Subject: Robotic mower for sports grounds and parks

Dear design office,

We look after sports grounds and large estates, and our crews spend most of the season on plain mowing. We want an all-wheel-drive robotic lawn mower that works alone and returns to its dock. We expect to take 3,000 a year. The works cost should stay under 1,600 euros.

It must cut at least 380 mm wide without leaving uncut strips on a straight run, and set its own cutting height anywhere from 25 to 85 mm. It should travel at 0.8 m/s, climb wet banks of 30°, cross edges and roots of 50 mm, and turn on the spot without scuffing the turf. One charge should last 3 hours.

To fit our trailers it may measure at most 950 x 680 x 400 mm with its wheels straight, and weigh at most 35 kg. It lives outdoors and is hosed down, so it must be IP66. People will lift it by the tail (225 N upward), and it will catch posts with a front corner (300 N rearward).

Our docks are already in the ground. Each has two sprung contact fingers, 10 mm high and 80 mm long, 159 mm above the ground and 88 mm apart between centres. They supply a regulated 25.6 V at up to 9 A.

The mower works near the public. It must meet EN 50636-2-107, carry a stop control that a gloved hand can hit, and stop when it is lifted. No opening in the guard round the blades may pass a 12 mm finger.

Regards,
Grounds equipment purchasing

**Design reasoning**

**What the bank asks of the wheels**

I budget 30 kg. On a 30° bank the slope pulls back with 30 x 9.81 x sin 30° = 147 N, and rolling drag at a tenth of the normal load adds 25 N. Two driven wheels carrying half the weight would need a friction coefficient of 147 / 127 = 1.16, which wet grass won't give. Four driven wheels need 0.58 before drag. So all four are driven.

One central motor with shafts to two steered wheels would need joints and seals at every corner. I put a geared motor in each hub instead. Each gives 5 N m rated and 12 N m peak. With front tyres of 200 mm and rear tyres of 228 mm, the rated thrust is 2 x 5/0.100 + 2 x 5/0.114 = 188 N, against the 172 N needed. At 95 rpm the front tyre runs at 1.0 m/s.

All four hubs are alike, so one set of dies makes 12,000 shells a year; the cost aim decides that. An outer rotor turns the sun of a 5:1 planetary set, and the ring gear turns the shell. The shell runs on a 6903 and a 6800 bearing round a fixed hollow axle of 17 mm, through which the lead leaves.

**Turning without tearing grass**

Skid steering is cheaper, but it drags the front tyres sideways. Castors can't easily be driven. I steer each front wheel about its own kingpin, 204 mm from the middle. For a turn on the spot both front axles must point at the middle of the rear axle, 545 mm behind: atan(545/204) = 69.5°. The lock is 72°.

The tyre's middle stands 70 mm outside the kingpin. A wheel that carries 75 N and grips with 0.8 can put 75 x 0.8 x 0.070 = 4.2 N m on the steering. A worm gearmotor of 2.2 N m and a 45:15 spur pair give 6.6 N m, and I rate the axis at 6. The worm holds the angle without a brake.

**Keeping four tyres down**

On a rigid frame one hollow lifts a wheel and takes its thrust away. Springs on every wheel would let the cutting height sink with load. So each front arm stands on a rubber stop and can only swing down, by 12°, which is 36 mm at the wheel. The rear wheels share a beam that rocks 4° each way on one central pin, about 19 mm at each tyre.

A 75 N wheel, 174 mm outside its arm's pivot, presses the stop 51 mm inside it with up to 256 N, less what wheel and arm themselves weigh. The pin then carries at most 331 N, or about 1 kN with a shock factor of three. A 10 mm pin, loaded about 7 mm from its supports, sees 36 MPa, against some 200 MPa for 303 steel, so it serves all three pivots.

**A cut without a strip**

A single disc for 380 mm needs a deck about 400 mm long. Mine, with two discs, is 313 mm. The single disc would stretch the mower to about 940 mm and use up the length limit.

Two discs abreast have another fault. Their blades swing and their motors aren't timed, so the circles mustn't cross, and the gap between them stays uncut. I set the left disc 73 mm behind the right one. Each sweeps a radius of 109.3 mm. Across the mower the centres are 211 mm apart, so the cuts overlap by 2 x 109.33 - 211 = 7.7 mm. The centres are really 223.3 mm apart, so the circles pass with 4.6 mm between them. A blade swung aside reaches 110.5 mm, which leaves about 2 mm for the tolerances, still to be summed. The swath is 430 mm.

Each disc has its own 180 W motor. The deck carries a wall at the sides and rear and a comb of sloped fins in front, about 9 mm apart, which lets grass in.

Vertical guide columns would collect clippings. Four steel links of 160 mm hang the deck as a parallelogram, each pair locked to its shafts by knurls so that the deck stays level. A screw actuator works 56 mm along the upper links. If I allow 4 kg for the deck, it lifts at most 39.2 x 160/56 = 112 N, against a rated 300 N. The deck can also float up over bumps, by 19 mm at the lowest cut and about 25 mm at the higher ones.

**The corner that meets a post**

The bumper slides 10 mm on two rods and trips Hall switches. A push 280 mm off the middle tries to jam it. With bushes 228 mm apart and a friction of 0.15, the loss is 2 x 0.15 x 280/228 = 37% of the push, so it still slides. Bushes 80 mm apart would lock. The carrier therefore has a long trunk for the rods, crossed by the arms' mounting.

At 300 N each 12 mm rod bends with 42 N m, about 250 MPa, so the rods are 42CrMo4, which yields above 650 MPa once quenched and tempered. Their 26 mm sockets in the plastic see about 6 x 42,000 / (12 x 26²) = 31 MPa at the edge.

**Power, leads and water**

The dock's 25.6 V, less the diodes' drop, suits six lithium cells in series. I buy a 21.6 V, 540 Wh pack. Two plated brass plates of 46 x 9 mm, 88 mm apart in a slot of the nose, meet the fingers. They lie about 55 mm behind the bumper's front, within the fingers' 80 mm.

Nine motors need nine channels, so three like driver boards carry three each. The controller limits the drives to 28 A in sum, or 45 A for a second. The stop button, the grip switch in the handle, both lift switches together, one of them for half a second, or a tilt over 45° drop the drive relay.

The pack, the controller and the drivers sit in one tub under a lid. A 3 mm foam gasket is squeezed to 2 mm, and the leads to the running gear leave through M16 glands. The front hub leads run through arm, kingpin and axle.

**Making 3,000 a year for the money**

Milling the loaded frames from solid would put machine time into every mower. Die-casting in A380 leaves only bores, threads and a few seats to machine, and asks for 1 to 1.5° of draft on most faces and for walls that are mostly 3 to 5 mm thick. Most covers are moulded in ASA for the sun. Tub, lid and deck are PP-GF30, and rims, discs and handle PA6-GF30. Left and right covers mirror each other.

Pins and shafts are turned, and ground where they run in polymer bushes; links and blades are blanked, and the steering gears sintered. Tyres are pressed in natural rubber. Motors, gear sets, bearings, seals, cameras, display and radios are bought.

**Building and opening it**

Hubs and arms are built first, then the front module on its carrier and the rear beam in its hanger. The tub takes glands, actuator, boards and battery. Deck, front and rear modules are screwed under it on dowels. Then come the lid with the camera head, the nose and cowls, the body shell with its controls, the wheels on five screws each, and last the isolator key. A new battery means taking off the body, nose, cowls and lid.

**Check against the brief**

- Size: met, 850 x 610 x 351 mm against 950 x 680 x 400. While steering, the front tyres reach about 690 mm across.
- Mass: not shown. 30 kg is a budget against the limit of 35; the pieces have to be summed, and the mower weighed with the brakes.
- Cutting width and height: met, 430 mm against 380 and 20 to 95 mm against 25 to 85, with overlap on a straight run. I estimate that left turns tighter than about 1.8 m leave a few millimetres; to be tested.
- Speed: met, 1.0 m/s against 0.8, where the cameras see clearly. Elsewhere a crawl at 0.1 m/s misses that; a softer bumper or sensors for poor sight must cure it.
- 30° bank: to be tested. Rated thrust is 188 N against 172 N, but the drag is assumed and the brakes add weight. Grip on wet grass is open too. Above 32.6 kg it takes stronger hub motors.
- 50 mm edges: clearance is met at 63 mm under the skirts, but only with the deck raised. The controller must raise it first, about 3 s from the lowest cut. Climbing is to be tested.
- Turn on the spot: angle met, 72° against 69.5°. Scuffing is to be tested.
- 3 hours: to be tested. It allows 540/3 = 180 W on average; both cutters at full power would take 432 W, at 10 A each, and the brakes draw power to stay open. The average draw has to be worked out first.
- IP66 and EN 50636-2-107: to be tested, once the changes named below are in.
- Tail lift, 225 N: to be tested. The pull acts far behind the handle's screws and puts some 700 to 800 N on each of the rear two; the shell's stress there has to be worked out.
- Corner knock, 300 N: the rods carry it; their plastic sockets, with 3 mm walls and a press fit, must be calculated, then tested.
- Dock: met in position, spacing and voltage. Its 9 A pass the 15 A fuse; the contacts' heating is to be tested, as are working alone and finding the dock.
- Stop control: met, a button of 92 x 43 mm on top of the mower. Stop on lifting: the lift switches sense the front or one side and the grip switch a lift by the handle, all to be tested. A lift by one side hangs only one arm, which the two switches together would miss, so one alone drops the relay after 0.5 s. At 1.0 m/s the mower passes 0.5 m of hollow in that time; at a crawl it may stop in a shorter one. A tail raised by anything but the handle isn't sensed until the tilt passes 45°, so there the target is missed. A load sensor in the rear hanger must drop the relay when the weight leaves the rear wheels; the load has to be worked out.
- Finger guard: the openings are designed under 12 mm, to be confirmed with a test finger.
- Volume: the processes suit 3,000 a year.
- Cost: not costed; that must follow, against 1,600 euros. The common hub, common driver boards, die-castings and mouldings serve it.

Some weak spots stay open, and those that can hurt someone must go first. There is no parking brake, so without power the mower can creep down a bank. Each hub needs a brake that springs shut when the drive relay drops, since two braked wheels wouldn't grip wet grass, and a hand release, since the grip switch would otherwise lock the front wheels under a raised tail; both cost room and money. There is no battery hatch; whether the crews need one must be asked. The stop button alone would leave it to the controller to keep the relay out, so a removable, sealed key sits behind the button, no higher than it. Without the key neither the relay's coil nor the thermistor that bridges its contact for braking gets current, so that no blade starts under a hand. The electric brake of the hubs and the cutters goes with it, and discs that still spin would run on. So the stop button comes first, and the key only once the discs stand still; the manual and a label beside the key must say so. The bumper is only a switch: its springs take about 0.3 J, while 30 kg at 1 m/s brings 15 J, so the controller must slow the mower to 0.1 m/s before anything that the cameras see in its way. When they can't see clearly, it must crawl at that speed throughout. Even 35 kg then brings only 35 x 0.1² / 2 = 0.18 J; impact tests have to confirm the speed. The cutters' leads hang in open loops down to about 65 mm above the ground, where twigs can catch them, so they need a guide along the links, not yet drawn.

**Rolling or cutting when it should stand still**

The brakes and the load sensor in the rear hanger aren't yet in the model that follows, and each of them holds up its release.

design.py (build123d, millimetres) builds the pieces and their assembly, and ends with product, the parts list, where each made piece names the folder of its shop programs. Part 1 of 5:

FILE: design.py
"""Four-wheel-drive robot mower. x is its left, y points rearward, z up; the origin lies under the middle of the rear axle."""
import math
from collections import namedtuple
from functools import cache

from build123d import *


# ---------------------------------------------------------------- mouldings and screws
DRAFT, CAST_DRAFT = 1.0, 1.5
WALL, HEAVY_WALL = 2.5, 3.0
SMALL, COVER, MAIN, FRAME = 2.9, 3.5, 4.2, 4.8  # thread-forming screws
PITCH = {3: 0.5, 4: 0.7, 5: 0.8, 14: 1.5, 16: 1.5}
LEAD_IN, DOWEL, DOWEL_HEIGHT, DOWEL_PLAY = 0.6, 5, 4, 0.1  # chamfer at a seat's mouth, and the moulded pegs that locate the castings

# ---------------------------------------------------------------- wheels; their z runs outward from the hub's inner face
FRONT_Y, HUB_X, WHEEL_FACE = -545, 243, 62
Wheel = namedtuple("Wheel", "radius width carcass ring notch tab cover badge screws")
FRONT = Wheel(radius=100, width=62, carcass=91.5, ring=76, notch=63, tab=54, cover=49.5, badge=17.5, screws=41.5)
REAR = Wheel(radius=114, width=70, carcass=105, ring=88.5, notch=73, tab=63, cover=57, badge=20, screws=48)
LUG_ROWS, TREAD, RIM_KEYS, WHEEL_SCREWS = 36, 7.5, 10, 5
RIM_FACE, PAD_TOP, WEB_TOP, COVER_SEAT = 57, 47.5, 50.5, 53
PEG, PEG_HEAD = 4, (7, 1.6)
WHEEL_SCREW_HEAD, WHEEL_SCREW_SHOULDER, WHEEL_SCREW_LENGTH = (8.5, 2.4), 6, 12  # the shoulder bottoms on the hub, so the plastics carry no preload

# ---------------------------------------------------------------- hub drive
HUB_R, HUB_BORE, HUB_FLANGE_R, HUB_SCREW_R = 50.5, 94, 58, 53.5
HUB_LID, HUB_FLOOR, HUB_BOSS_TOP = 3, 37, 50
AXLE_D, AXLE_END, AXLE_BORE, AXLE_FLAT = 17, -24, 7, 7
FLAT_FROM, FLAT_TO = -21, -5
MAIN_BEARING_Z, COLLAR_Z, STATOR_Z, ROTOR_BEARING_Z, GEARS_Z, END_BEARING_Z = 3, 10, 12, 17.5, 25.3, 42
HUB_RATIO, SUN_D, O_RING, O_RING_DEPTH = 5, 17, (96, 1.5), 1.2
BEARING_GRIP, SLIP = 0.01, 0.03  # on outer rings; under the end bearing's inner ring, which goes on blind
HUB_MOUTH, LEAD_HOLE, LEAD_HOLE_Z, STATOR_SLOT_R = 94.6, 5, 14.8, 24
CLAMP_X, CLAMP_SCREW_Y, CLAMP_PLATE, CLAMP_HOLE = HUB_X + (FLAT_FROM + FLAT_TO) / 2, 14, (15.8, 46, 4.5), 5.5

# ---------------------------------------------------------------- tub and lid
TUB_X, TUB_FRONT, TUB_REAR, TUB_CORNER, FLANGE_X = 88, -660, 84, 14, 102
RIM_Z, LID_Z, LID_TOP, HUMP_TOP, HUMP_GAP = 220, 222, 225, 265, 5.5
BAY_Z, ARCH_Z, TUNNEL_Z, REAR_BAY_Z = 141, 192, 210, 158  # undersides of the floor
ARCH_FRONT, ARCH_REAR = -448, -140
RIM_SCREW_X = 96.5
LID_SCREW_Y, BODY_SCREW_Y, COWL_SCREW_Y = (-555, -400, -325, -250, -175, -15), (-470, -100, 62), (-640, -614)
BOARD, CONTROLLER, BOARD_MARGIN, BOARD_T = (124, 80), (124, 104), 7, 1.6
DRIVER_SPOTS, CONTROLLER_SPOT = [(0, -610, 164), (0, -526, 164), (0, -180, 203)], (0, -278, 218)
DRIVER_PLUGS = {"left": (33, 29), "right": (-33, 29), "third": (0, 29), "supply": (-34, -30), "CAN": (-20, -35)}
CONTROLLER_PLUGS = {"battery": (-36, 44), "thermistor": (-57, 33), "rear": (-12, 44), "front": (-50, -13), "deck": (-30, -15), "charger": (16, -14), "panel": (28, 45), "head": (40, -46),
                    "rear CAN": (3, 45), "front CAN": (-44, -46), "deck CAN": (-33, -46), "left bumper": (57, -20), "right bumper": (-57, -25), "left lift": (57, -33), "right lift": (-57, -36)}
XT60, MINI_FIT, MICRO_FIT, JST, POWER_PINS = 24, 23, 18, 10, 7.2  # heights of the mated plugs, and the pitch of an XT60
BATTERY, BATTERY_Y = (152, 178, 54), -14
ARM_GLAND, DECK_GLAND, SWITCH_GLAND, REAR_GLAND, LID_SOCKET = (71, -612), (70, -467), (0, -467), (45, -121), (0, -112)
GLAND_HOLE, SLEEVE_HOLE, MIDDLE_GLAND, SOCKET_TAIL, PLUG_OUTLET = 16.4, 25, (0, -121), 14, (30, 24)
GLAND_WAYS = {"4.5": [(0, 4.5)], "5.5": [(0, 5.5)], "4.5+3": [(-2.1, 4.5), (2.9, 3)], "2.5+2.5": [(-2, 2.5), (2, 2.5)]}  # each cable's place across the insert, and its size
GROMMET_WAYS = [(0, -3.2, 2.5), (1.7, 2.6, 2.5), (-1.7, 2.6, 2.5), (3.4, -0.8, 2), (-3.4, -0.8, 2)]
SPONGE, HEAD_CORD, HEAD_GROOVE, LID_LIP = 3, 2, (2.5, 1.3), 11  # sponge seals are squeezed by a third
LID_KEEL = [(74, LID_Z + 0.1), (74, LID_Z - 12.5), (57, LID_Z - 12.5), (53, LID_Z - 26)]  # x, z: along the rear edge, which has no screws, the lip is a deep rib
CONTACT_X, CONTACT_Z, CONTACT_Y, CONTACT, CONTACT_HOLE, CONTACT_INSERT, CONTACT_COLLAR = (27, 61), 159, -672, (46, 9, 1.5), 4.3, 15, 7
LIFT_SWITCH_Z, SWITCH_SCREW = 152, 11
REAR_SCREWS = [(62, 205), (45, 175)]  # x, z

# ---------------------------------------------------------------- suspension and steering
PIN_D, BUSH_D, BUSH_LENGTH, BUSH_FLANGE, PIN_HALF, CLIP_Y, PIN_CLIP = 10, 12, 7, 18, 38, 34, (8, 16, 1)  # the clip is DIN 6799 8
PIN_PLAY = 0.05
ARM_PIVOT_X, ARM_PIVOT_Z, ARM_DROOP, BUMP_STOP = 100, 126, 12, (14, 3)  # the arms stand on their rubber stops, which set the cutting height
ARM_MAGNET, MAGNET = (42, 13, 127.5), (6, 3)  # it gives its lift switch 3 mT on the ground, and 20 from 10 degrees of droop
ARM_X, ARM_FLOOR, ARM_RIM, ARM_NOSE, ARM_TAPER = 108, 149, 164, 37.5, 15
ARM_SHOULDER, ARM_STEP, ARM_DOME_X, ARM_TOP, ARM_SEAM = 180, (153, 5), 125, 226, 1
TAIL_X, TAIL_Z, TAIL_HALF, CHEEK = 35, 112, 28, 7
SPRING, SPRING_X, REAR_SPRING_X = (2, 24, 30), 49, 55  # wire, outside, fitted: 32 N, against the 143 N that the weight puts on an arm's tail
KINGPIN_X, STEER_LOCK = 204, 72
SPIN_ANGLE = math.degrees(math.atan(-FRONT_Y / KINGPIN_X))  # both front axles then point at the middle of the rear one
KINGPIN_FOOT, KNUCKLE_TOP, SEAL_Z, LOWER_BEARING_Z, UPPER_BEARING_Z, GEAR_Z, KINGPIN_TOP = 110, 124, 126, 132, 152, 162, 190
KINGPIN_BORE, GEAR_SEAT, GEAR_FLAT, KINGPIN_KNURL, SPACER = 8, 15, 6.1, 10, (17.2, 22, 10)
MODULE, GEAR_TEETH, PINION_TEETH, GEAR_FACE, PINION_ANGLE = 1.25, 45, 15, 10, 160
GEARMOTOR_Z, GEARMOTOR_SCREWS = 176, [(-70, 23), (-70, -11)]  # from the kingpin
GEARMOTOR_POSTS, POST_RIB = [*GEARMOTOR_SCREWS, (-55, 10)], 2  # ribs tie the three posts into a box
GUSSET, GUSSET_Y, GUSSET_END, GUSSET_FOOT = 4.4, 18, (-15, 8), 134  # the arm's two gussets run from its root into the bearing boss
ENCODER_Z, ENCODER_ANGLE, ENCODER_HOLES, ARM_GLAND_AT = 185, 231, [(34, 7), (34, -7)], (-68, -40)
ARM_COVER_SCREWS = [(-88, -53, ARM_SHOULDER), (-88, 28, ARM_SHOULDER), (-31, -35.5, ARM_TOP)]
ENCODER_PLAN, ENCODER_PLUG = [(11.5, -11), (35.5, -11), (38, -8.5), (38, 8.5), (35.5, 11), (11.5, 11)], 25
MAGNET_Z, RING_MAGNET, SENSOR_R = 184, (12, 20), 15  # the sensor lies in the ring's middle plane, in 120 mT along the radius and 45 across it
CARRIER_X, CARRIER_HALF, CARRIER_NOSE, CARRIER_TAIL, CARRIER_FLOOR, CARRIER_WALL = 114, 33, (56, -682), -446, 78, 4
CARRIER_SCREWS, CARRIER_DOWEL = [(74, -504), (74, -586), (64, -642)], (81, -497)
BEAM_HALF, BEAM_TOP, BEAM_ROCK, BEAM_STOP_X = 27, 128, 4, 77
HANGER_TOP, HANGER_Y, HANGER_SCREWS, HANGER_DOWEL = 146, 28, (80, 44), (66, 44)  # its screws go in under the tub's side walls

# ---------------------------------------------------------------- deck; its z runs up from the blades
CUT_LOW, CUT_DRAWN, CUT_HIGH, FLOAT = 20, 70, 95, 25
# The left disc runs behind the right one, so that their cuts overlap and their swinging blades pass clear
DISC_X, STAGGER, DISC_R, BLADE_PIVOT_R, BLADES, BLADE, BLADE_HOLE_AT = 105.5, 73, 93, 84.5, 6, (35, 18, 0.8), 10.5
DISC_AT = {1: (DISC_X, STAGGER), -1: (-DISC_X, 0)}  # left, right
DECK_R, DECK_TOP, DECK_AHEAD, BRIDGE_HALF, MOTOR_SCREW_R, DISC_SCREW_R = 116, 31, 9, 62, 28, 17
DRIVER_HOLE = 10  # a body screw and its driver pass through the left dome, behind the disc's rim
DISC_LOW, DISC_HUB_Z, GUARD_FOOT, GUARD_FRONT, COMB_TOOTH = 1.4, 14, -5, -44, 3.6
COMB_START, COMB_STEP, COMB_TEETH, BRIDGE_FINS = 62, 6, {1: 17, -1: 24}, (-3, 8)  # degrees outward from straight ahead; teeth on each dome; places along the bridge between the domes
COMB_FIN = [(-2.3, GUARD_FOOT), (0.7, GUARD_FOOT), (8, 8), (-1.5, 15), (-2.7, 8)]  # a tooth from the side: outward from the deck's rim, and z
LINK, LINK_WIDTH, LINK_T, LINK_X, LINK_Y, LINK_HOLE = 160, 16, 3, 28, -420, 8
SPIGOT_GRIP, SHAFT_END = 0.06, LINK_X + LINK_T - 0.2  # knurled spigots lock each pair of links to its shafts, so that the deck stays level
BLOCK_X, BLOCK_HOLES, BLOCK_BASE, BLOCK_SCREWS, BLOCK_DOWELS = 27, (19, 45), 5, (11, 13), [(0, 8), (14, DOWEL)]
LIFT_LEVER, FLOAT_BLOCK, FLOAT_STOP, STEM_D, TRUNNION_D = 56, 14, 16, 8, 8
ACTUATOR_SCREWS, ACTUATOR_SEAT, PLUNGER_TOP, WORM_WHEEL_Z, LIFT_LEAD = [(0, 21), (-21, 0), (0, -21)], 223, 224, 237, 2

# ---------------------------------------------------------------- bumper
BUMPER_TRAVEL, ROD_X, ROD_Z, ROD_FRONT, ROD_REAR = 10, 26, 118, -722, -440
ROD_D, ROD_BUSH, ROD_CLIP = 12, (14, 20), (9, 18.5, 1.1)  # a bush's outside and flange; DIN 6799 9
BUMPER_SPRING, SWITCH_Y, ROD_MOUTH = (1.2, 17, 30), -497, -696  # a rod's magnet stands under its switch, and leaves it within half the stroke
TYRE_SWEEP = (80, 148.5, 8.7)  # z, radius and taper of the cone that clears a steered tyre by 3
BUMPER_BACK = [(0, -692), (218, -692), (304, -673)]
BUMPER_CORNERS = [(218, -706, 141.5), (222, -729, 120), (220, -725, 93), (293, -694, 136), (292, -707, 119), (290, -703, 96),
                  (303, -689, 131), (303, -689, 99), (218, -670, 142.5), (218, -670, 91), (304, -668, 137), (304, -668, 94), (297, -668, 139)]
CHIN_CORNERS = [(63, -724, 102), (63, -717, 81), (84, -717, 81), (122, -723, 95), (122, -723, 102), (62, -670, 103), (62, -670, 80), (85, -670, 80), (124, -670, 94), (124, -670, 103)]
HUMP_CORNERS = [(160, -700, 138.5), (208, -700, 145), (208, -670, 146), (160, -670, 139.5), (272, -690, 136), (272, -670, 137), (160, -706, 126), (272, -696, 126), (160, -670, 124), (272, -670, 124)]
JAW_CORNERS = [(74, -716, 104), (74, -709, 83), (75, -670, 105), (75, -670, 82)]

# ---------------------------------------------------------------- body shell, wings and skirts
WING_PEAK, WING_FALL, WING_RAKE, WING_GAP, WING_FOOT = (154, -58, 282), 0.315, 0.075, 12, 75
WING_SCREWS = [(165, -125), (160, -335), (220, -180), (220, -275)]
RIDGE_Z, RIDGE_RAKE, DOME_CREASE, DOME_FOOT, DOME_LEAN = 288, 0.07, 198, 140, 12
DOME_PLAN = [(116, -640, 0), (116.5, -490, 60), (131, -424, 40), (230, -337, 45), (252, -290, 45), (252, -170, 30), (215, -120, 30), (130, -58, 30)]
NECK_FRONT, NECK_FOOT, FENDER_FRONT, FENDER_FOOT, FENDER_X, REAR_DECK_Z, FENDER_RAKE = -580, 212, -128, 75, 218, 231, 0.11
FENDER_SECTION = [(83, REAR_DECK_Z), (122, 250), (162, 250), (210, 238), (FENDER_X, 226)]  # x, z at the rear panel
ARCH_HALF, ARCH_TOP, HATCH_PITCH = 37, 208, 9
SKIRT_PLAN, SKIRT_FOOT, SKIRT_CREASE = [(100, -413), (276, -360), (289, -342), (289, -168), (262, -142), (100, -90)], 63, 104
SKIRT_SCREWS, SKIRT_FINGERS = [(261, -200), (261, -275), (244, -147)], (200, 240, 272)
REAR_FACE, REAR_FOOT = 113, [(219, 100), (207, 72), (130, 64)]
BAND = [(166, 204, 3), (166, 168, 3), (142, 159, 4), (120, 159, 4), (92, 187, 6)]  # x, z
BAND_T, REAR_PLATE, REAR_GROOVE = 2, (89, 128, 184), (168, 216)

# ---------------------------------------------------------------- spine and controls; their z stands square to the panel
SPINE_AT, SPINE_RAKE, SPINE_FRONT, SPINE_PROUD = (0, -200, 316.6), 0.107, -584, 2
SPINE_SCREWS, SPINE_TOWER = [(68, -125), (68, -330), (68, -530)], 7
PANEL_X, PANEL_REAR, PANEL_FRONT, RIB_REAR, RIB_PITCH, RIBS = 73.5, 87, -389, -258, 12.2, 11
BEZEL, LENS, DISPLAY_V = (100, 114, -75), (87, 60), -51
KEY_X, KEY_V, KEY = (-36, -12, 12, 36), -116, 16
KEY_SWITCH, KEY_GAP, KEY_BEAD, KEY_PEG_X, KEY_PEG = 2.5, 0.3, 0.7, 24, 2.4
LIGHT_BAR, BAR_RECESS, RAIN = (96, 6, -153), (106, 15, 0.8), (-29, 64, 36, 22)
STOP, STOP_V, STOP_TOP, STOP_FOOT = (92, 43), 18, 10, 0.5
STOP_TRAVEL, STOP_POST_X, STOP_POST, STOP_GUIDE = 6, 20, 16, 12.6
STOP_DRAIN = (3, 2)  # width and depth of the slot across each guide's end, by which the well drains past the button's washers
STOP_MAGNET = (36, 12, 0.7)  # one in each corner: 12 mT at rest, 35.5 after 3.6 of the stroke; wherever the button is pressed, one sinks 4.7 or more
STOP_FLOOR = STOP_FOOT - STOP_TRAVEL
STOP_SPRING, PANEL_BOARD_Z, PANEL_BOARD_SCREWS = (0.8, 12, STOP_TOP - WALL - STOP_FLOOR), -9.5, [(47, -137), (47, -94), (14, -13)]
PANEL_BOARD_PLAN = [(53, -162), (53, -87), (21, -87), (21, -19), (42, -2), (42, 44)]
PANEL_PLUGS = {"bus": (0, -140), "speaker": (-30, -140), "display": (34, -97), "rain": (-30, 36), "radio": (0, 36), "grip": (28, 36), "isolator": (38, 36)}
ISOLATOR_AT = (36, 62)  # behind the stop button, and no higher than it
TRAY, TRAY_FLOOR, TRAY_WALL, TRAY_LEAD_Z, TRAY_HOLE = (57.5, -170, 75), -23.5, 2, -14, 11
TRAY_WAYS = {"5.5+2": [(1.4, 5.5), (-3.3, 2)], "3+2.5": [(-1.8, 3), (2, 2.5)]}
ANTENNA_V, RADIO_V, UNIT_SCREW_X, UNIT_Z = 200, 135, 38, -10
HOOP_FOOT, HOOP_RAKE, HOOP_SEAT_Z = (-71, 283), 0.5, 333
HANDLE_SCREWS, HANDLE_SEAT, TAIL_SCREWS = [(99, -55), (99, -38)], 266, [(52, -48), (52, -24)]
HANDLE_RIB_X, HANDLE_RIB_FOOT = 106.6, 206
GRIP_SWITCH, GRIP_V, GRIP_LEAD_HOLE = (120, 12, 12), 8, (86, -15)
TAIL_RECESS, LOUVRES = (110, 72, 1), (271, 278, 285)

# ---------------------------------------------------------------- head
COWL_FOOT, BROW_Z, HEAD_FRAME_TOP = 231, 317, 316
COWL_CORNERS = [(80, -592, 268), (80, -676, 262), (197, -615, 248), (200, -563, 252.5), (80, -704, 229), (217, -618, 229), (228, -554, 229), (80, -590, 229)]
NECK_CORNERS = [(84, -703, 229), (93, -699, 229), (101, -660, 229), (102, -587, 229), (60, -691, 320), (67, -688, 320), (71, -668, 320), (79, -597, 320)]
EAR_PLAN, EAR_SEAM = [(70, -682), (107, -637), (108, -632), (97, -600), (74, -600)], [(78, -670, 282), (107, -634, 297), (98, -600, 299)]
UNDER_EAR = [(-690, 272.8), (-634, 295.6), (-604, 297.4), (-603, 291), (-570, 291), (-570, 340), (-690, 340)]  # y, z; the cap's ear overhangs this edge without a floor
LIGHT_SPAN, LIGHT_HEIGHT, COWL_RIBS, COWL_RIB_FOOT = (40, 122), 16, range(130, 155, 6), 228
NOSE_CORNERS = [(57, -691, 316), (81.5, -702, 232), (83, -701, 211), (75, -684, 145), (58, -640, 317), (83, -640, 232), (84.5, -640, 211), (76, -640, 144)]
CHEEK_CORNERS = [(91, -696, 219), (83, -680, 145.5), (101, -640, 221), (89, -640, 144.5)]
WINDOW, WINDOW_Y, WINDOW_Z, LENSES = (88, 32, 2), -684, 293.5, [(-17.5, 12), (6, 9), (22, 4)]
HEAD_FRAME, FINS, FRAME_LUGS = (68, -655, -602), 10, [(76, -641), (76, -616)]
CAP_SCREWS, VISION_SCREWS, GROMMET_AT = [(26, -638)], (48.8, 284), (0, -630)
NOSE_SCREWS = [(30, -666, 233.5)]  # deep in the hood's mouth, so that the nose comes off with its glass

# ---------------------------------------------------------------- forms that the pieces are built from
UP, DOWN = Vector(0, 0, 1), Vector(0, 0, -1)
ADD, CUT = Mode.ADD, Mode.SUBTRACT


def tan(degrees):
    return math.tan(math.radians(degrees))


def polar(radius, degrees):
    return radius * math.cos(math.radians(degrees)), radius * math.sin(math.radians(degrees))


def both(points):
    """The points and their mirror images in the middle plane."""
    return [*points, *((-p[0], *p[1:]) for p in points if p[0])]


def other_side(shape):
    return shape.mirror(Plane.YZ)


def facet(a, b, c, inside):
    """The plane through three corners, facing away from a point inside the body."""
    a = Vector(a)
    normal = (Vector(b) - a).cross(Vector(c) - a).normalized()
    return Plane(a, z_dir=normal if normal.dot(a - Vector(inside)) > 0 else -normal)


def facets(corners):
    """The planes of the convex body that has these corners; two that lie within 2.5 degrees become one."""
    groups = []
    for face in sorted(ConvexPolyhedron(corners, mode=Mode.PRIVATE).faces(), key=lambda f: -f.area):
        group = next((g for g in groups if g[0].normal_at().get_angle(face.normal_at()) < 2.5), None)
        groups.append([face]) if group is None else group.append(face)
    total = lambda group, value: sum((value(f) * f.area for f in group), Vector()) / sum(f.area for f in group)
    return [Plane(total(g, Face.center), z_dir=total(g, Face.normal_at)) for g in groups]


def carved(planes, radius=0.0, wall=0.0):
    """The body behind all the planes, its edges rounded. With a wall: the room inside it; a negative wall grows it."""
    radius = radius if radius > wall else 0
    solid = Solid.make_box(2000, 2000, 2000, Plane((-1000, -1000, -1000)))
    for plane in planes:
        solid = solid.split(plane.offset(-(radius or wall)), Keep.BOTTOM).solid()
    return solid.offset_3d(None, radius - wall, kind=Kind.ARC).solid() if radius else solid


def hull(corners, radius=0.0, wall=0.0):
    return carved(facets(corners), radius, wall)


def cone(at, d, height, draft=DRAFT, way=UP):
    """A round boss or core pin, d across at its root, narrowing by the draft; a negative draft widens it."""
    return Solid.make_cone(d / 2, d / 2 - height * tan(draft), height, Plane(at, z_dir=way))


def rod(at, d, length, way=UP):
    return Solid.make_cylinder(d / 2, length, Plane(at, z_dir=way))


def outline(points, radius=0.0, z=0.0):
    """A face through (x, y) corners, rounded alike, or each (x, y, r) by its own radius."""
    wire = Wire.make_polygon([(p[0], p[1], z) for p in points])
    face = Face(wire)
    for p in points:
        if r := p[2] if len(p) > 2 else radius:
            face = face.fillet_2d(r, [face.vertices().sort_by_distance((p[0], p[1], z))[0]])
    return face if face.normal_at().Z > 0 else -face


def pad(points, z0, z1, draft=DRAFT, radius=0.0):
    """An outline drawn at z0 and raised or sunk to z1, narrowing by the draft; a negative draft widens it."""
    if not draft:
        return Solid.extrude(outline(points, radius, z0), (0, 0, z1 - z0))
    flat = [Vector(p[0], p[1]) for p in points]
    turn = math.copysign(1, sum(a.cross(b).Z for a, b in zip(flat, flat[1:] + flat[:1])))
    shift, far = abs(z1 - z0) * tan(draft), []
    for k, p in enumerate(points):
        a, b = ((q - o).normalized() for o, q in ((flat[k - 1], flat[k]), (flat[k], flat[(k + 1) % len(flat)])))
        corner = flat[k] + UP.cross(a + b) * (turn * shift / (1 + a.dot(b)))
        r = p[2] if len(p) > 2 else radius
        far.append((corner.X, corner.Y, r and r - shift * turn * math.copysign(1, a.cross(b).Z)))
    rings = [outline(points, radius, z0).outer_wire().edges(), outline(far, 0, z1).outer_wire().edges()]
    sides = [side_of_pad(edge, min(rings[1], key=lambda e: (e @ 0.5 - edge @ 0.5).length + 1e3 * (e.geom_type != edge.geom_type))) for edge in rings[0]]
    return Solid(Shell([outline(points, radius, z0), outline(far, 0, z1), *sides])).fix()


def side_of_pad(near, far):
    """The plane or conical face between an edge of a pad's outline and its fellow at the far end."""
    ends = [far @ 0, far @ 1][::1 if (near % 0.5).dot(far % 0.5) > 0 else -1]
    if near.geom_type == GeomType.LINE:
        return Face(Wire.make_polygon([near @ 0, near @ 1, ends[1], ends[0]]))
    axis = Axis(near.arc_center, (near @ 0 - near.arc_center).cross(near % 0))
    return Face.revolve(Edge.make_line(near @ 0, ends[0]), math.degrees(near.length / near.radius), axis)


def rect(x0, x1, y0, y1):
    return [(x0, y0), (x1, y0), (x1, y1), (x0, y1)]


def about(x, y, width, length):
    return rect(x - width / 2, x + width / 2, y - length / 2, y + length / 2)


def strip(a, b, width):
    """The plan of a rib between two points."""
    aside = UP.cross(Vector(b) - Vector(a)).normalized() * width / 2
    return [tuple(Vector(p) + aside * s)[:2] for p, s in ((a, 1), (b, 1), (b, -1), (a, -1))]


def whole(half):
    """A plan that is the same on both sides, from its half."""
    return [*half, *((-p[0], *p[1:]) for p in reversed(half))]


def block(x0, x1, y0, y1, z0, z1):
    return Solid.make_box(x1 - x0, y1 - y0, z1 - z0, Plane((x0, y0, z0)))


def turned(profile):
    """An (r, z) profile revolved about z."""
    return Solid.revolve(Face(Wire.make_polygon([(r, 0, z) for r, z in profile])), 360, Axis.Z)


def ring(bore, d, z0, z1):
    return turned([(bore / 2, z0), (d / 2, z0), (d / 2, z1), (bore / 2, z1)])


def round_about(shapes, count, start=0.0):
    """Copies evenly spaced about z."""
    return [shape.rotate(Axis.Z, start + k * 360 / count) for k in range(count) for shape in shapes]


def pilot(at, screw, depth, way=UP):
    """The cored hole for a thread-forming screw."""
    return cone(Vector(at) - Vector(way) * 0.5, 0.8 * screw + 0.1, depth + 0.5, 0.6, way)


def cast_lead_in(at, d, way):
    """The chamfer that a core leaves at the mouth of a seat."""
    return cone(Vector(at) - way, d + 2 * LEAD_IN + 2, LEAD_IN + 2, 45, way)


def dowel(at, way, d=DOWEL):
    return turned([(0, -0.5), (d / 2, -0.5), (d / 2, 0), (d / 2 - 0.12, DOWEL_HEIGHT - LEAD_IN), (d / 2 - LEAD_IN, DOWEL_HEIGHT), (0, DOWEL_HEIGHT)]).moved(Plane(at, z_dir=way).location)


def dowel_holes(x, y, z):
    """Cored downward for a dowel on each side: one is round, and the other a slot, which lets the moulding shrink."""
    d = DOWEL + DOWEL_PLAY + 2 * tan(2)
    return [cone((x, y, z + 1), d, 7, 2, DOWN), pad(about(-x, y, d + 1.5, d), z + 1, z - 6, 2, 2.5)]


# ---------------------------------------------------------------- machined holes
Bore = namedtuple("Bore", "kind at way d depth point", defaults=[140])  # kind: drill, ream and tap end in the drill's point; bore has a flat floor; chamfer is a cone of 90 degrees
BACK, FORE = Vector(0, 1, 0), Vector(0, -1, 0)


def chamfered(at, way, d):
    return Bore("chamfer", at, way, d, d / 2 + LEAD_IN)


def drilled_depth(hole):
    """How deep the drill's full diameter goes."""
    return hole.depth + (1.6 * PITCH[hole.d] if hole.kind == "tap" else 1 if hole.kind == "ream" else 0)


def bored(holes):
    """What the tools take out."""
    shapes = []
    for hole in holes:
        r, core = hole.d / 2, (hole.d - PITCH[hole.d] * (hole.kind == "tap")) / 2 if hole.kind == "tap" else hole.d / 2
        deep = drilled_depth(hole)
        profile = [(0, -2), (r, -2), (r, hole.depth), *([(core, hole.depth), (core, deep)] if hole.kind == "tap" else []), (0, deep + core / tan(hole.point / 2) * (hole.kind in ("tap", "drill")))]
        shapes.append(Plane(hole.at, z_dir=hole.way) * turned([(0, -0.4), (deep + 0.4, -0.4), (0, deep)] if hole.kind == "chamfer" else profile))
    return shapes


def machined(casting, holes):
    with BuildPart() as piece:
        add(casting)
        add(bored(holes), mode=CUT)
    return piece.part


def towers(seats, way=UP, wall=HEAVY_WALL, screw=MAIN, taper=8, play=1.2):
    """Hollow cones that lift screw seats off a shell: their outsides, their rooms and their holes."""
    head = 2 * screw + 1.2
    return ([cone(p, head + 2 * wall - 1, 42, -taper, -way) for p in seats], [cone(Vector(p) - way * wall, head, 44, -taper, -way) for p in seats],
            [cone(Vector(p) + UP, screw + play, wall + 2, DRAFT, DOWN) for p in seats])


def hatching(frame, spots, length, angle):
    """Shallow grooves in a face."""
    groove = pad(about(0, 0, length, 3.6), 0.3, -0.7, 35).rotate(Axis.Z, angle)
    return [frame * groove.moved(Location((p.X, p.Y, 0))) for p in map(frame.to_local_coords, map(Vector, spots))]


def mirrored(shapes):
    return [*shapes, *map(other_side, shapes)]


def in_frame(frame, shape):
    """A piece that was laid out on the mower, taken into the frame of its own mould."""
    with BuildPart() as piece:
        add(frame.to_local_coords(shape.solid()))
    return piece.part


def other_hand(shape):
    with BuildPart() as piece:
        add(shape)
        mirror(about=Plane.YZ, mode=Mode.REPLACE)
    return piece.part


def on_wing(x, y, below=0.0):
    return x, y, WING_PEAK[2] - WING_FALL * (x - WING_PEAK[0]) + WING_RAKE * (y - WING_PEAK[1]) - below


WING = Plane(WING_PEAK, x_dir=(1, 0, -WING_FALL), z_dir=(WING_FALL, -WING_RAKE, 1))
WING_RIGHT = Plane((-WING_PEAK[0], *WING_PEAK[1:]), x_dir=(1, 0, WING_FALL), z_dir=(-WING_FALL, -WING_RAKE, 1))
SPINE = Plane(SPINE_AT, x_dir=(1, 0, 0), z_dir=(0, -SPINE_RAKE, 1))
RIDGE = Plane((0, 0, RIDGE_Z), x_dir=(1, 0, 0), z_dir=(0, -RIDGE_RAKE, 1))
ROOF = [RIDGE, WING.offset(-WING_GAP), WING_RIGHT.offset(-WING_GAP)]
FRONT_WALL = Plane((0, TUB_FRONT, RIM_Z), x_dir=(1, 0, 0), z_dir=(0, -1, -tan(DRAFT)))
REAR_WALL = Plane((0, TUB_REAR, RIM_Z), x_dir=(1, 0, 0), z_dir=(0, 1, -tan(DRAFT)))
HOOP = Plane((0, *HOOP_FOOT), x_dir=(1, 0, 0), z_dir=(0, -HOOP_RAKE, 1))
CROSSBAR = Plane((0, 96, 351), x_dir=(1, 0, 0), z_dir=(0, 1, 19))
WING_SEATS = [Vector(on_wing(*p)) - WING.z_dir * WING_GAP for p in WING_SCREWS]
SPINE_SEATS = [Vector(x, y, RIDGE_Z + RIDGE_RAKE * y + SPINE_TOWER) for x, y in both(SPINE_SCREWS)]
SPRUE_DOME, SPEAKER_AT = Vector(0, -190, 288), Vector(0, -440, RIDGE_Z - 440 * RIDGE_RAKE)


def level(z, up=True):
    return Plane((0, 0, z), z_dir=UP if up else DOWN)


def flipped(plane):
    return Plane(plane.origin, z_dir=-plane.z_dir)


def paired(planes):
    """The planes and their mirror images."""
    return [*planes, *(Plane((-p.origin.X, p.origin.Y, p.origin.Z), z_dir=(-p.z_dir.X, p.z_dir.Y, p.z_dir.Z)) for p in planes)]


def inset(plan, by):
    """A plan with its corners moved in, and its radii to suit."""
    flat = [Vector(p[0], p[1]) for p in plan]
    turn = math.copysign(1, sum(a.cross(b).Z for a, b in zip(flat, flat[1:] + flat[:1])))
    moved = []
    for k, p in enumerate(plan):
        a, b = ((q - o).normalized() for o, q in ((flat[k - 1], flat[k]), (flat[k], flat[(k + 1) % len(flat)])))
        corner = flat[k] + UP.cross(a + b) * (turn * by / (1 + a.dot(b)))
        moved.append((corner.X, corner.Y, *(r and r - by * turn * math.copysign(1, a.cross(b).Z) for r in p[2:])))
    return moved


# ---------------------------------------------------------------- body shell, wings, skirts, rear panel
@cache
def dome_form(wall=0.0):
    """The shoulders and the domes over the cutter motors."""
    plan = inset(whole(DOME_PLAN), wall)
    return (pad(plan, DOME_CREASE, 290, DOME_LEAN) & carved(ROOF, 0, wall)).fuse(pad(plan, DOME_CREASE, DOME_FOOT - bool(wall) * 20, -CAST_DRAFT))


@cache
def fender_form(wall=0.0):
    """The rear deck between its two fenders."""
    slope = lambda a, b, inside, rake=FENDER_RAKE: facet((a[0], TUB_REAR, a[1]), (b[0], TUB_REAR, b[1]), (b[0], TUB_REAR - 100, b[1] - 100 * rake), inside)
    notch, ridge, crown, brim, flank = FENDER_SECTION
    inside = (0, 0, 150)
    outer = [slope(ridge, crown, inside), *paired([slope(crown, brim, inside), slope(brim, flank, inside), slope(flank, REAR_FOOT[0], inside, 0)])]
    valley = [level(REAR_DECK_Z, False), *paired([slope(notch, ridge, (0, 0, 300), 0)])]
    span = block(-300, 300, FENDER_FRONT - bool(wall) * 5, 100 + wall, FENDER_FOOT - wall, 300)
    return (carved(outer, 6, wall) & span).cut(carved(valley, 0, -wall))


@cache
def make_body_shell():
    wall = HEAVY_WALL
    lifts = [towers(SPINE_SEATS, SPINE.z_dir), towers([(x, y, HANDLE_SEAT) for x, y in both(HANDLE_SCREWS)], screw=FRAME, taper=1.5, play=0.6)]
    bosses = [(x, y, LID_TOP) for x, y in both([(RIM_SCREW_X, y) for y in BODY_SCREW_Y])]
    tops = {y: min(RIDGE_Z + RIDGE_RAKE * y, on_wing(RIM_SCREW_X, y, 13)[2]) if y < 0 else 237.6 for y in BODY_SCREW_Y}
    with BuildPart() as shell:
        add([dome_form(), fender_form(), *lifts[0][0], *lifts[1][0], cone(SPRUE_DOME, 22, 30, -8, DOWN)])
        add(mirrored([pad(about(x - 3, y, 20, 14), DOME_FOOT, DOME_FOOT + wall, radius=4) for x, y in SKIRT_SCREWS]))
        add([dome_form(wall), fender_form(wall), *lifts[0][1], *lifts[1][1], cone(SPRUE_DOME - UP * wall, 16.6, 32, -8, DOWN)], mode=CUT)
        add(carved([REAR_WALL.offset(-0.5), Plane((0, NECK_FRONT, NECK_FOOT), z_dir=(0, -1, 0.02))]), mode=Mode.INTERSECT)
        add(carved([level(NECK_FOOT), facet((0, -488, NECK_FOOT), (1, -488, NECK_FOOT), (0, -415, DOME_FOOT), (0, -600, 100))]), mode=CUT)
        arch = [(-ARCH_HALF - 4, 60), (-ARCH_HALF, ARCH_TOP, 14), (ARCH_HALF, ARCH_TOP + 6, 14), (ARCH_HALF + 4, 60)]
        add(mirrored([Plane.YZ * pad(arch, 205, 230, 0), block(205, 225, FENDER_FRONT - 5, FENDER_FRONT + 10, 60, DOME_FOOT)]), mode=CUT)
        add([cone(p, 8.6, 70, -0.6) & (dome_form(1.5) if p[1] < 0 else fender_form(1.5)) for p in bosses])
        ribs = [pad(rect(HANDLE_RIB_X - 0.8, HANDLE_RIB_X + 0.8, BODY_SCREW_Y[1] - 4, BODY_SCREW_Y[2] + 4), HANDLE_RIB_FOOT, 290, -0.5),
                *(pad(rect(RIM_SCREW_X + 2, HANDLE_RIB_X, y - 0.9, y + 0.9), LID_TOP + 1, 290, -0.5) for y in BODY_SCREW_Y[1:])]  # from the handle's feet to the nearest screws
        add(mirrored([solid for rib in ribs for skin in (dome_form(1.5), fender_form(1.5)) for solid in Compound([rib]).intersect(skin) or []]))
        add([pilot(p, MAIN, min(tops[p[1]] - LID_TOP - 3, 26)) for p in bosses], mode=CUT)
        add([cone((x, y, tops[y] + 2), 5, tops[y] - LID_TOP - 27, 0.6, DOWN) for x, y, _ in bosses if tops[y] > 270], mode=CUT)
        holes = [*(rod(p + WING.z_dir * -wall / 2 - UP * 4, 4.9, 8) for p in WING_SEATS), *(rod((x, y, DOME_FOOT - 1), 4, 5) for x, y in SKIRT_SCREWS),
                 *(rod((x, y, REAR_DECK_Z - 4), 4, 5) for x, y in TAIL_SCREWS)]
        add([*mirrored(holes), *lifts[0][2], *lifts[1][2], pad(about(LID_SOCKET[0] + 14, LID_SOCKET[1], 60, 32), 290, 270, radius=14)], mode=CUT)
        spots = [on_wing(128 + (y + 100) * 0.036, y, WING_GAP * 1.05) for y in range(-570, -100, HATCH_PITCH)]
        add(mirrored(hatching(ROOF[1], spots, 34, -25)), mode=CUT)
    return shell.part


@cache
def make_wing_left():
    face = lambda a, b, c: facet(a, b, c, (230, -240, 150))
    top, side, low = WING, face((263, -152, 226), (263, -293, 226), (301, -193, 116)), face((301, -193, 116), (301, -319, 116), (298, -201, 84))
    bevels = [face(on_wing(246, -145), on_wing(246, -296), (264, -220, 223)), face(on_wing(156, -66), on_wing(137, -396), on_wing(145, -50, 12)),
              face(on_wing(157, -60), on_wing(250, -141), on_wing(152, -43, 12)), face((263, -150, 226), (301, -190, 116), (295, -180, 116)),
              face((301, -190, 116), (298, -191.5, 84), (293, -183, 116)), face((301, -322, 116), (298, -319, 84), (294, -330, 116)),
              face(on_wing(130, -404), on_wing(150, -404), on_wing(130, -424, 12)), face(on_wing(150, -62), on_wing(170, -62), on_wing(150, -48, 12))]
    bevels += [face(on_wing(141, -398), on_wing(250, -294), on_wing(250, -311, 12)), face((263, -293, 226), (301, -321, 116), (294, -331, 116))]
    with BuildPart() as wing:
        add(carved([top, side, low, *bevels], 5))
        add(carved([top, side, low, *bevels], 5, WALL), mode=CUT)
        add(carved([top.offset(0.6 - WING_GAP), side.offset(-6), low.offset(-6)], 12), mode=CUT)
        split(bisect_by=level(WING_FOOT))
        split(bisect_by=WING.offset(-142.5))
        add([cone(p, 7.4, WING_GAP - 2, -DRAFT, WING.z_dir) for p in WING_SEATS])
        add([pilot(p, COVER, WING_GAP - 2.4, WING.z_dir) for p in WING_SEATS], mode=CUT)
    return in_frame(WING, wing.part)


@cache
def make_wing_right():
    return other_hand(make_wing_left())


@cache
def make_skirt_left():
    def form(wall):
        plan = inset([(*p, 10) for p in SKIRT_PLAN], wall)
        band = inset(plan, 2.5 - wall * 0.1)
        return pad(plan, SKIRT_FOOT - wall, SKIRT_CREASE - wall).fuse(pad(band, SKIRT_CREASE - wall, DOME_FOOT - wall, 6))

    front = lambda x: SKIRT_PLAN[0][1] + (x - SKIRT_PLAN[0][0]) * (SKIRT_PLAN[1][1] - SKIRT_PLAN[0][1]) / (SKIRT_PLAN[1][0] - SKIRT_PLAN[0][0])
    bosses = [(x, y, DOME_FOOT) for x, y in SKIRT_SCREWS]
    with BuildPart() as skirt:
        add([form(0), *(pad(about(x, front(x), 2.4, 10), SKIRT_FOOT, SKIRT_CREASE - 6, 0.7) for x in SKIRT_FINGERS)])
        add(form(HEAVY_WALL), mode=CUT)
        add(pad([(0, -500), (150, -500), (150, -392), (190, -372), (243, -305), (243, -176), (221, -146), (221, -60), (0, -60)], SKIRT_FOOT - 1, DOME_FOOT + 1, -DRAFT), mode=CUT)
        add([cone(p, 7.6, 11, DRAFT, DOWN) for p in bosses])
        add([pilot(p, COVER, 8.8, DOWN) for p in bosses], mode=CUT)
        add(hatching(level(DOME_FOOT), [(258 - k * 1.5, -306 - k * 7, DOME_FOOT) for k in range(9)], 70, -25), mode=CUT)
    return skirt.part


@cache
def make_skirt_right():
    return other_hand(make_skirt_left())


BACKWARD = Plane((0, 0, 0), x_dir=(1, 0, 0), z_dir=(0, -1, 0))  # its x, y are the mower's x, z


def along_y(points, y0, y1, draft=DRAFT, radius=0.0):
    """An (x, z) outline drawn at y0 and carried to y1."""
    return BACKWARD * pad(points, -y0, -y1, draft, radius)


@cache
def make_rear_panel():
    section = [(*p, 6) for p in whole([*FENDER_SECTION, *REAR_FOOT])]
    inside = (0, 0, 150)
    back = [Plane((0, REAR_FACE, 0), z_dir=(0, 1, 0)), facet((0, REAR_FACE, 90), (1, REAR_FACE, 90), (0, 98, 64), inside),
            *paired([facet((172, REAR_FACE, 90), (172, REAR_FACE, 200), (219, 101, 200), inside)])]
    floor = REAR_FACE - BAND_T
    with BuildPart() as panel:
        add(along_y(section, 78, 120) & carved(back, 8))
        add((along_y(inset(section, WALL), 77.9, 120) & carved(back, 8, WALL)).cut(along_y(inset(whole(BAND), -2), floor - WALL, REAR_FACE, -20)), mode=CUT)
        add(along_y(inset(whole(BAND), -0.3), floor, REAR_FACE + 1, -10), mode=CUT)
        add(along_y(rect(-REAR_PLATE[0], REAR_PLATE[0], *REAR_PLATE[1:]), REAR_FACE - 0.1, REAR_FACE + 1, 20, 3))
        add(along_y(about(0, REAR_GROOVE[1], 2 * REAR_GROOVE[0], 4), REAR_FACE + 0.1, REAR_FACE - 1, 25), mode=CUT)
        add([cone((x, 78, z), 7.4, floor - 78.3, -0.6, (0, 1, 0)) for x, z in both(REAR_SCREWS)])
        add([pilot((x, 78, z), COVER, floor - 81, (0, 1, 0)) for x, z in both(REAR_SCREWS)], mode=CUT)
        split(bisect_by=REAR_WALL)
        add(hatching(Plane(back[1].origin, x_dir=(1, 0, 0), z_dir=back[1].z_dir), [(x, 106.6, 79) for x in range(-189, 190, HATCH_PITCH)], 17, 55), mode=CUT)
    return panel.part


@cache
def make_rear_band():
    with BuildPart() as band:
        add(along_y(whole(BAND), REAR_FACE - BAND_T, REAR_FACE - 0.2, 3))
    return band.part


# ---------------------------------------------------------------- spine, tail and controls
def on_spine(x, y, below=0.0):
    return x, y, SPINE_AT[2] + SPINE_RAKE * (y - SPINE_AT[1]) + SPINE_PROUD - below


def under_hoop(gap=0.0):
    """What lies under the seam between spine and tail."""
    return carved([HOOP, level(HOOP_SEAT_Z)], 0, gap)

@cache
def make_spine():
    face = lambda a, b, c: facet(a, b, c, (0, -200, 290))
    flank = face(on_spine(85, 30, 7), on_spine(84, -560, 7), (113, -70, 283))
    planes = [SPINE.offset(SPINE_PROUD), face(on_spine(0, 49), on_spine(1, 49), (0, 58, 334)),
              *paired([flank, face(on_spine(78, 30), on_spine(77, -560), on_spine(86, 30, 8)), face(on_spine(70, 49), on_spine(80, 38), (78, 58, 334))])]
    vent = [flank.offset(4), face((100, -386, 262), (80, -377, 295), (60, -386, 262)), face((105, -330, 266), (86, -330, 297), (106, -380, 264)), SPINE.offset(-7)]
    vent = [*vent, Plane((70, 0, 0), z_dir=(-1, 0, 0)), Plane((0, -325, 285), z_dir=(0, 1, 0.2))]
    on_vent = lambda z: Axis((0, 0, z), BACK).intersect(vent[1])
    louvres = [carved([level(z, False), level(z + 6), Plane(on_vent(z) + BACK * 1.8, z_dir=(0, 1, SPINE_RAKE - 0.02)), flipped(flank.offset(1))]) & block(70, 120, -400, -360, 240, 320) for z in LOUVRES]
    recess = [(-PANEL_X - 0.5, -420, 0), (PANEL_X + 0.5, -420, 0), (PANEL_X + 0.5, PANEL_REAR + 0.5, 16), (-PANEL_X - 0.5, PANEL_REAR + 0.5, 16)]
    scoop = lambda wall: SPINE * hull(both([(58, PANEL_REAR - 4, -1.5), (70, PANEL_REAR - 18, -1.5), (60, PANEL_REAR + 34, 3), (78, PANEL_REAR + 10, 3), (74, PANEL_REAR - 18, 3)]), 0, wall)
    units = [SPINE.from_local_coords((x, v, UNIT_Z)) for x, v in both([(UNIT_SCREW_X, ANTENNA_V), (UNIT_SCREW_X, RADIO_V)])]
    with BuildPart() as spine:
        add([carved(planes, 5) & block(-200, 200, -620, 100, 230, 400), *mirrored([carved(vent) & block(0, 200, -400, -300, 240, 320)])])
        add((carved(planes, 5, WALL) & block(-200, 200, -630, 100, 220, 400)).cut(SPINE * pad(inset(recess, -WALL), -2 * WALL, 5, -10), scoop(-2)), mode=CUT)
        add([SPINE * pad(recess, -WALL, 5, -10), scoop(0), *mirrored(louvres)], mode=CUT)
        add(SPINE * pad(rect(-59, 59, -175, 78), 0, -8, radius=8), mode=CUT)
        add([carved(ROOF, 0, -0.3), under_hoop()], mode=CUT)
        split(bisect_by=Plane(on_spine(0, SPINE_FRONT), z_dir=(0, 1, 0)))
        split(bisect_by=SPINE.offset(-47))
        for seat in SPINE_SEATS:
            height = -SPINE.to_local_coords(seat).Z - WALL
            add(cone(seat, 8.4, height - 1, -0.6, SPINE.z_dir))
            add(pilot(seat, MAIN, height - 2.4, SPINE.z_dir), mode=CUT)
        add([cone(p, 7.2, -UNIT_Z, -DRAFT, SPINE.z_dir) for p in units])
        add([pilot(p, COVER, -UNIT_Z - 0.4, SPINE.z_dir) for p in units], mode=CUT)
    return in_frame(SPINE, spine.part)


STOP_POSTS, STOP_MAGNETS = both([(STOP_POST_X, STOP_V)]), [(s * STOP_MAGNET[0], t * STOP_MAGNET[1], STOP_MAGNET[2]) for s in (1, -1) for t in (1, -1)]
TRAY_PLAN = [(*p, 5) for p in rect(-TRAY[0], TRAY[0], *TRAY[1:])]
TRAY_MOUTHS = {ways: (Vector(0, v - way.Y * (-WALL - TRAY_LEAD_Z) * tan(DRAFT), TRAY_LEAD_Z), way) for ways, v, way in zip(TRAY_WAYS, TRAY[1:], (FORE, BACK))}
TRAY_PINS = [rod(at - way * (TRAY_WALL + 1), TRAY_HOLE, 60, way) for at, way in TRAY_MOUTHS.values()]


@cache
def make_panel():
    plan = [(-PANEL_X, PANEL_FRONT, 0), (PANEL_X, PANEL_FRONT, 0), (PANEL_X, PANEL_REAR, 15.5), (-PANEL_X, PANEL_REAR, 15.5)]
    well = about(0, STOP_V, STOP[0] + 1.6, STOP[1] + 1.6)
    rib_x = [(k - (RIBS - 1) / 2) * RIB_PITCH for k in range(RIBS)]
    with BuildPart() as panel:
        add(pad(plan, -WALL, 0))
        add(pad(about(0, BEZEL[2], *BEZEL[:2]), -0.1, 1.8, 35, 8))
        add([pad(rect(x - 2.2, x + 2.2, PANEL_FRONT + 2, RIB_REAR - max(abs(x) - 45, 0) * 0.8), -0.1, 2, 15) for x in rib_x])
        add(pad(inset([(*p, 6) for p in well], -2), -1, STOP_FLOOR - WALL, 1.5))
        add([cone((x, v, STOP_FLOOR - 1), STOP_GUIDE, STOP_POST + STOP_FLOOR - 1, DRAFT, DOWN) for x, v in STOP_POSTS])
        add([cone((x, v, -1), 6.2, -PANEL_BOARD_Z - 1, DRAFT, DOWN) for x, v in both(PANEL_BOARD_SCREWS)])
        add([pad(well, 1, STOP_FLOOR, 1.5, 6), pad(about(0, DISPLAY_V, LENS[0] + 1, LENS[1] + 1), 2, 0, 3, 4), pad(about(*RAIN), 0.1, -1.2, 20, 4),
             pad(about(0, LIGHT_BAR[2], *BAR_RECESS[:2]), 0.1, -BAR_RECESS[2], 72)], mode=CUT)
        add([pad(about(0, DISPLAY_V, 72, 48), 1, -4, radius=1), pad(about(0, LIGHT_BAR[2], LIGHT_BAR[0] + 0.4, LIGHT_BAR[1] + 0.4), 0.1, -4, radius=2),
             *(pad(about(x, KEY_V, KEY + 1, KEY + 1), 2, -4, radius=4) for x in KEY_X), rod((*RAIN[:2], -4), 4, 5), rod((*ISOLATOR_AT, -4), GLAND_HOLE, 5)], mode=CUT)
        add([cone((x, v, STOP_FLOOR + 0.5), 9, STOP_POST + STOP_FLOOR + 1, 0.6, DOWN) for x, v in STOP_POSTS], mode=CUT)  # the well drains through the guides
        add([pad(about(x, v, STOP_DRAIN[0], STOP_GUIDE + 2), STOP_DRAIN[1] - STOP_POST, -STOP_POST - 0.5, -DRAFT) for x, v in STOP_POSTS], mode=CUT)
        add([pilot((x, v, PANEL_BOARD_Z), SMALL, -PANEL_BOARD_Z - 1.2) for x, v in both(PANEL_BOARD_SCREWS)], mode=CUT)
        add(cone((0, STOP_V, STOP_FLOOR - 0.1), 16, 1.6, 5).cut(cone((0, STOP_V, STOP_FLOOR), STOP_SPRING[1] + 0.6, 2, -5)))
    return panel.part


@cache
def tray_moulding():
    """The pan that is bonded under the panel and shuts its board in. The stop button's guides pass through its two cups"""
    floor, cup = TRAY_FLOOR + TRAY_WALL, STOP_DRAIN[1] - STOP_POST
    with BuildPart() as tray:
        add(pad(TRAY_PLAN, -WALL, TRAY_FLOOR))
        add(pad(inset(TRAY_PLAN, TRAY_WALL), -WALL, floor), mode=CUT)
        add([cone((x, v, cup + TRAY_WALL), 21, cup - floor + 3, -3, DOWN) for x, v in STOP_POSTS])
        add([cone((x, v, cup), 17.2, cup - TRAY_FLOOR, -3, DOWN) for x, v in STOP_POSTS], mode=CUT)
        add([cone((x, v, cup + TRAY_WALL), STOP_GUIDE - 0.1, TRAY_WALL + 1, DRAFT, DOWN) for x, v in STOP_POSTS], mode=CUT)
    return tray.part


@cache
def make_panel_tray():
    with BuildPart() as tray:
        add(tray_moulding())
        add(TRAY_PINS, mode=CUT)
    return tray.part


@cache
def make_stop_button():
    foot, ceiling = STOP_FOOT, STOP_TOP - WALL
    bosses = [*STOP_MAGNETS, (0, 0, foot + 0.5)]
    with BuildPart() as button:
        add([pad(about(0, 0, *STOP), foot, foot + 1.2, 0, 5.5), pad(about(0, 0, *STOP), foot + 1.2, STOP_TOP, 6, 5.5)])
        chamfer(button.faces().sort_by(Axis.Z)[-1].edges(), 1.5)
        add(pad(about(0, 0, STOP[0] - 2 * WALL, STOP[1] - 2 * WALL), foot - 0.1, ceiling, 6, 3), mode=CUT)
        add([cone((x, 0, -STOP_POST), 7.6, STOP_POST + ceiling + 0.5, -0.5) for x, _ in STOP_POSTS])
        add([pilot((x, 0, -STOP_POST), COVER, STOP_POST + ceiling) for x, _ in STOP_POSTS], mode=CUT)
        add([cone(p, 9.4, ceiling - p[2] + 0.5, -DRAFT) for p in bosses])
        add([*(rod(p, MAGNET[0] + 0.1, MAGNET[1]) for p in STOP_MAGNETS), *(cone(p, 4.6 if p[0] else 6, ceiling - p[2]) for p in bosses)], mode=CUT)
    return button.part


@cache
def make_keypad():
    """Two pegs place it on the board, whose screws squeeze its bead against the panel."""
    rim = [(*p, 4) for p in about(0, 0, 96, 24)]
    with BuildPart() as keypad:
        add(pad(rim, -WALL, PANEL_BOARD_Z))
        add(pad(inset(rim, 1.8), PANEL_BOARD_Z - 0.1, -WALL - 1.2, 3), mode=CUT)
        add(pad(inset(rim, 0.3), -WALL, KEY_BEAD - WALL, 20).cut(pad(inset(rim, 2), -WALL, KEY_BEAD - WALL, -20)))
        add([pad(about(x, 0, KEY, KEY), -WALL - 0.1, 2.6, 3, 3.5) for x in KEY_X])
        add([cone((x, 0, -WALL), 5, -WALL - PANEL_BOARD_Z - KEY_SWITCH - KEY_GAP, 3, DOWN) for x in KEY_X])
        add([cone((x, 0, -WALL), d, -WALL - z, draft, DOWN) for x in (KEY_PEG_X, -KEY_PEG_X) for d, z, draft in ((4.6, PANEL_BOARD_Z, 3), (KEY_PEG + 0.2, PANEL_BOARD_Z - 2.5, DRAFT))])
    return keypad.part


@cache
def make_light_bar():
    with BuildPart() as bar:
        add(pad(about(0, 0, LIGHT_BAR[0] + 6, LIGHT_BAR[1] + 6), -WALL - 1.5, -WALL, radius=2))
        add(pad(about(0, 0, *LIGHT_BAR[:2]), -WALL, 0.2 - BAR_RECESS[2], radius=1.8))
    return bar.part


@cache
def make_tail():
    foot, top = (-8, REAR_DECK_Z), (67, 350)
    corners = both([(70, *foot), (70, -90, REAR_DECK_Z), (76, *top), (76, -90, top[1])])
    planes = [p for p in facets(corners) if p.z_dir.Z < -0.01]
    rear = Plane((0, *foot), x_dir=(-1, 0, 0), z_dir=(0, top[1] - foot[1], foot[0] - top[0]))
    bosses = [(x, y, REAR_DECK_Z) for x, y in both(TAIL_SCREWS)]
    span = lambda past: block(-100, 100, -61 - past, 100, 200, 340 + past)
    with BuildPart() as tail:
        add(carved(planes, 12) & span(0))
        add(carved(planes, 12, WALL) & span(1), mode=CUT)
        add(under_hoop(0.4) & carved([Plane((0, -60, REAR_DECK_Z), z_dir=(0, -1, 0.05))]), mode=Mode.INTERSECT)
        half, height, depth = TAIL_RECESS[0] / 2, *TAIL_RECESS[1:]
        add(rear * pad(rect(-half - 1, half + 1, 0, height + 1), 0.1 - WALL, -WALL - depth, 60, 5))
        add(rear * pad(rect(-half, half, -10, height), 0.1, -depth, 45, 5), mode=CUT)
        add([cone(p, 7.6, 11) for p in bosses])
        add([pilot(p, COVER, 8.8) for p in bosses], mode=CUT)
    return tail.part


@cache
def make_handle():
    face = lambda a, b, c: facet(a, b, c, (0, 0, 290))
    across = lambda a, b: face((0, *a), (1, *a), (0, *b))
    planes = [HOOP.offset(-0.4), across((29, HOOP_SEAT_Z - 0.4), (96, 351)), CROSSBAR, across((114, 351), (121, 336)), Plane((0, -80, 0), z_dir=(0, -1, 0)),
              *paired([face((118, -60, 283), (118, 0, 283), (96, 0, 338)), face((119, -60, 231), (119, 0, 231), (118, 0, 283)),
                       face((96, 60, 338), (96, 110, 338), (80, 100, 351)), face((96, 92, 334), (74, 122, 334), (72, 113, 348))])]
    window = whole([(78, -100, 0), (78, 12, 6), (88.6, 24, 6), (88.6, 52, 6), (73, 66, 6), (70, 88, 8)])
    underside = [facet((0, -25, 278), (1, -25, 278), (0, 92, 334), (0, 0, 200)), level(334), Plane((0, -25, 278), z_dir=(0, -1, 0.02))]
    seats = [(x, y, HANDLE_SEAT) for x, y in both(HANDLE_SCREWS)]
    with BuildPart() as handle:
        add((carved(planes, 4) & block(-200, 200, -100, 200, 225, 400)).cut(pad(window, 352, 220, 0.6)))
        add((carved(planes, 4, HEAVY_WALL) & block(-200, 200, -100, 200, 222, 400)).cut(pad(inset(window, -HEAVY_WALL), 352, 220, 0.6)), mode=CUT)
        add(mirrored([pad(rect(79, 125, -28, -25), 320, 225, 0.5) & carved(planes, 4, 1.5)]))
        split(bisect_by=Plane((0, -63, 240), z_dir=(0, 1, 0.1)))
        split(bisect_by=level(350.6, False))
        add(cone((*GRIP_LEAD_HOLE, 300), 5, 20), mode=CUT)
        add([carved(underside), fender_form().moved(Location((0, 0, 0.3)))], mode=CUT)
        for seat in seats:
            height = HOOP_FOOT[1] + HOOP_RAKE * (seat[1] - HOOP_FOOT[0]) - HANDLE_SEAT
            add(cone(seat, 9.8, height + 2, -0.6) & carved([HOOP.offset(-2)]))
            add(pilot(seat, FRAME, height - 4.5), mode=CUT)
    return handle.part


# ---------------------------------------------------------------- head
SEAM = facet(*EAR_SEAM, (90, -630, 200))
LIGHT_FACE = facet(COWL_CORNERS[4], COWL_CORNERS[5], COWL_CORNERS[2], (120, -600, 240))
LIGHT = Plane(COWL_CORNERS[4], x_dir=Vector(COWL_CORNERS[5]) - Vector(COWL_CORNERS[4]), z_dir=LIGHT_FACE.z_dir)
LIGHT_RIGHT = Plane((-LIGHT.origin.X, LIGHT.origin.Y, LIGHT.origin.Z), x_dir=(LIGHT.x_dir.X, -LIGHT.x_dir.Y, 0), z_dir=(-LIGHT.z_dir.X, LIGHT.z_dir.Y, LIGHT.z_dir.Z))
NOSE_FLANK = facet(*NOSE_CORNERS[:2], NOSE_CORNERS[4], (0, -670, 250))
EAR = Plane((102.5, -616, 314), x_dir=(-11, 32, 0), z_dir=(32, 11, 0))  # the side camera looks along its z


def light_plan(grown=0.0, foot=2.6):
    return [(LIGHT_SPAN[0] - grown, foot), (LIGHT_SPAN[1] + grown, foot), (LIGHT_SPAN[1] - 8 + grown, foot + LIGHT_HEIGHT + grown), (LIGHT_SPAN[0] + 1 - grown, foot + LIGHT_HEIGHT + grown)]


@cache
def neck_form(wall=0.0):
    return carved([p for p in facets(both(NECK_CORNERS)) if abs(p.z_dir.Z) < 0.9] + [level(340), level(200, False)], 4, wall)
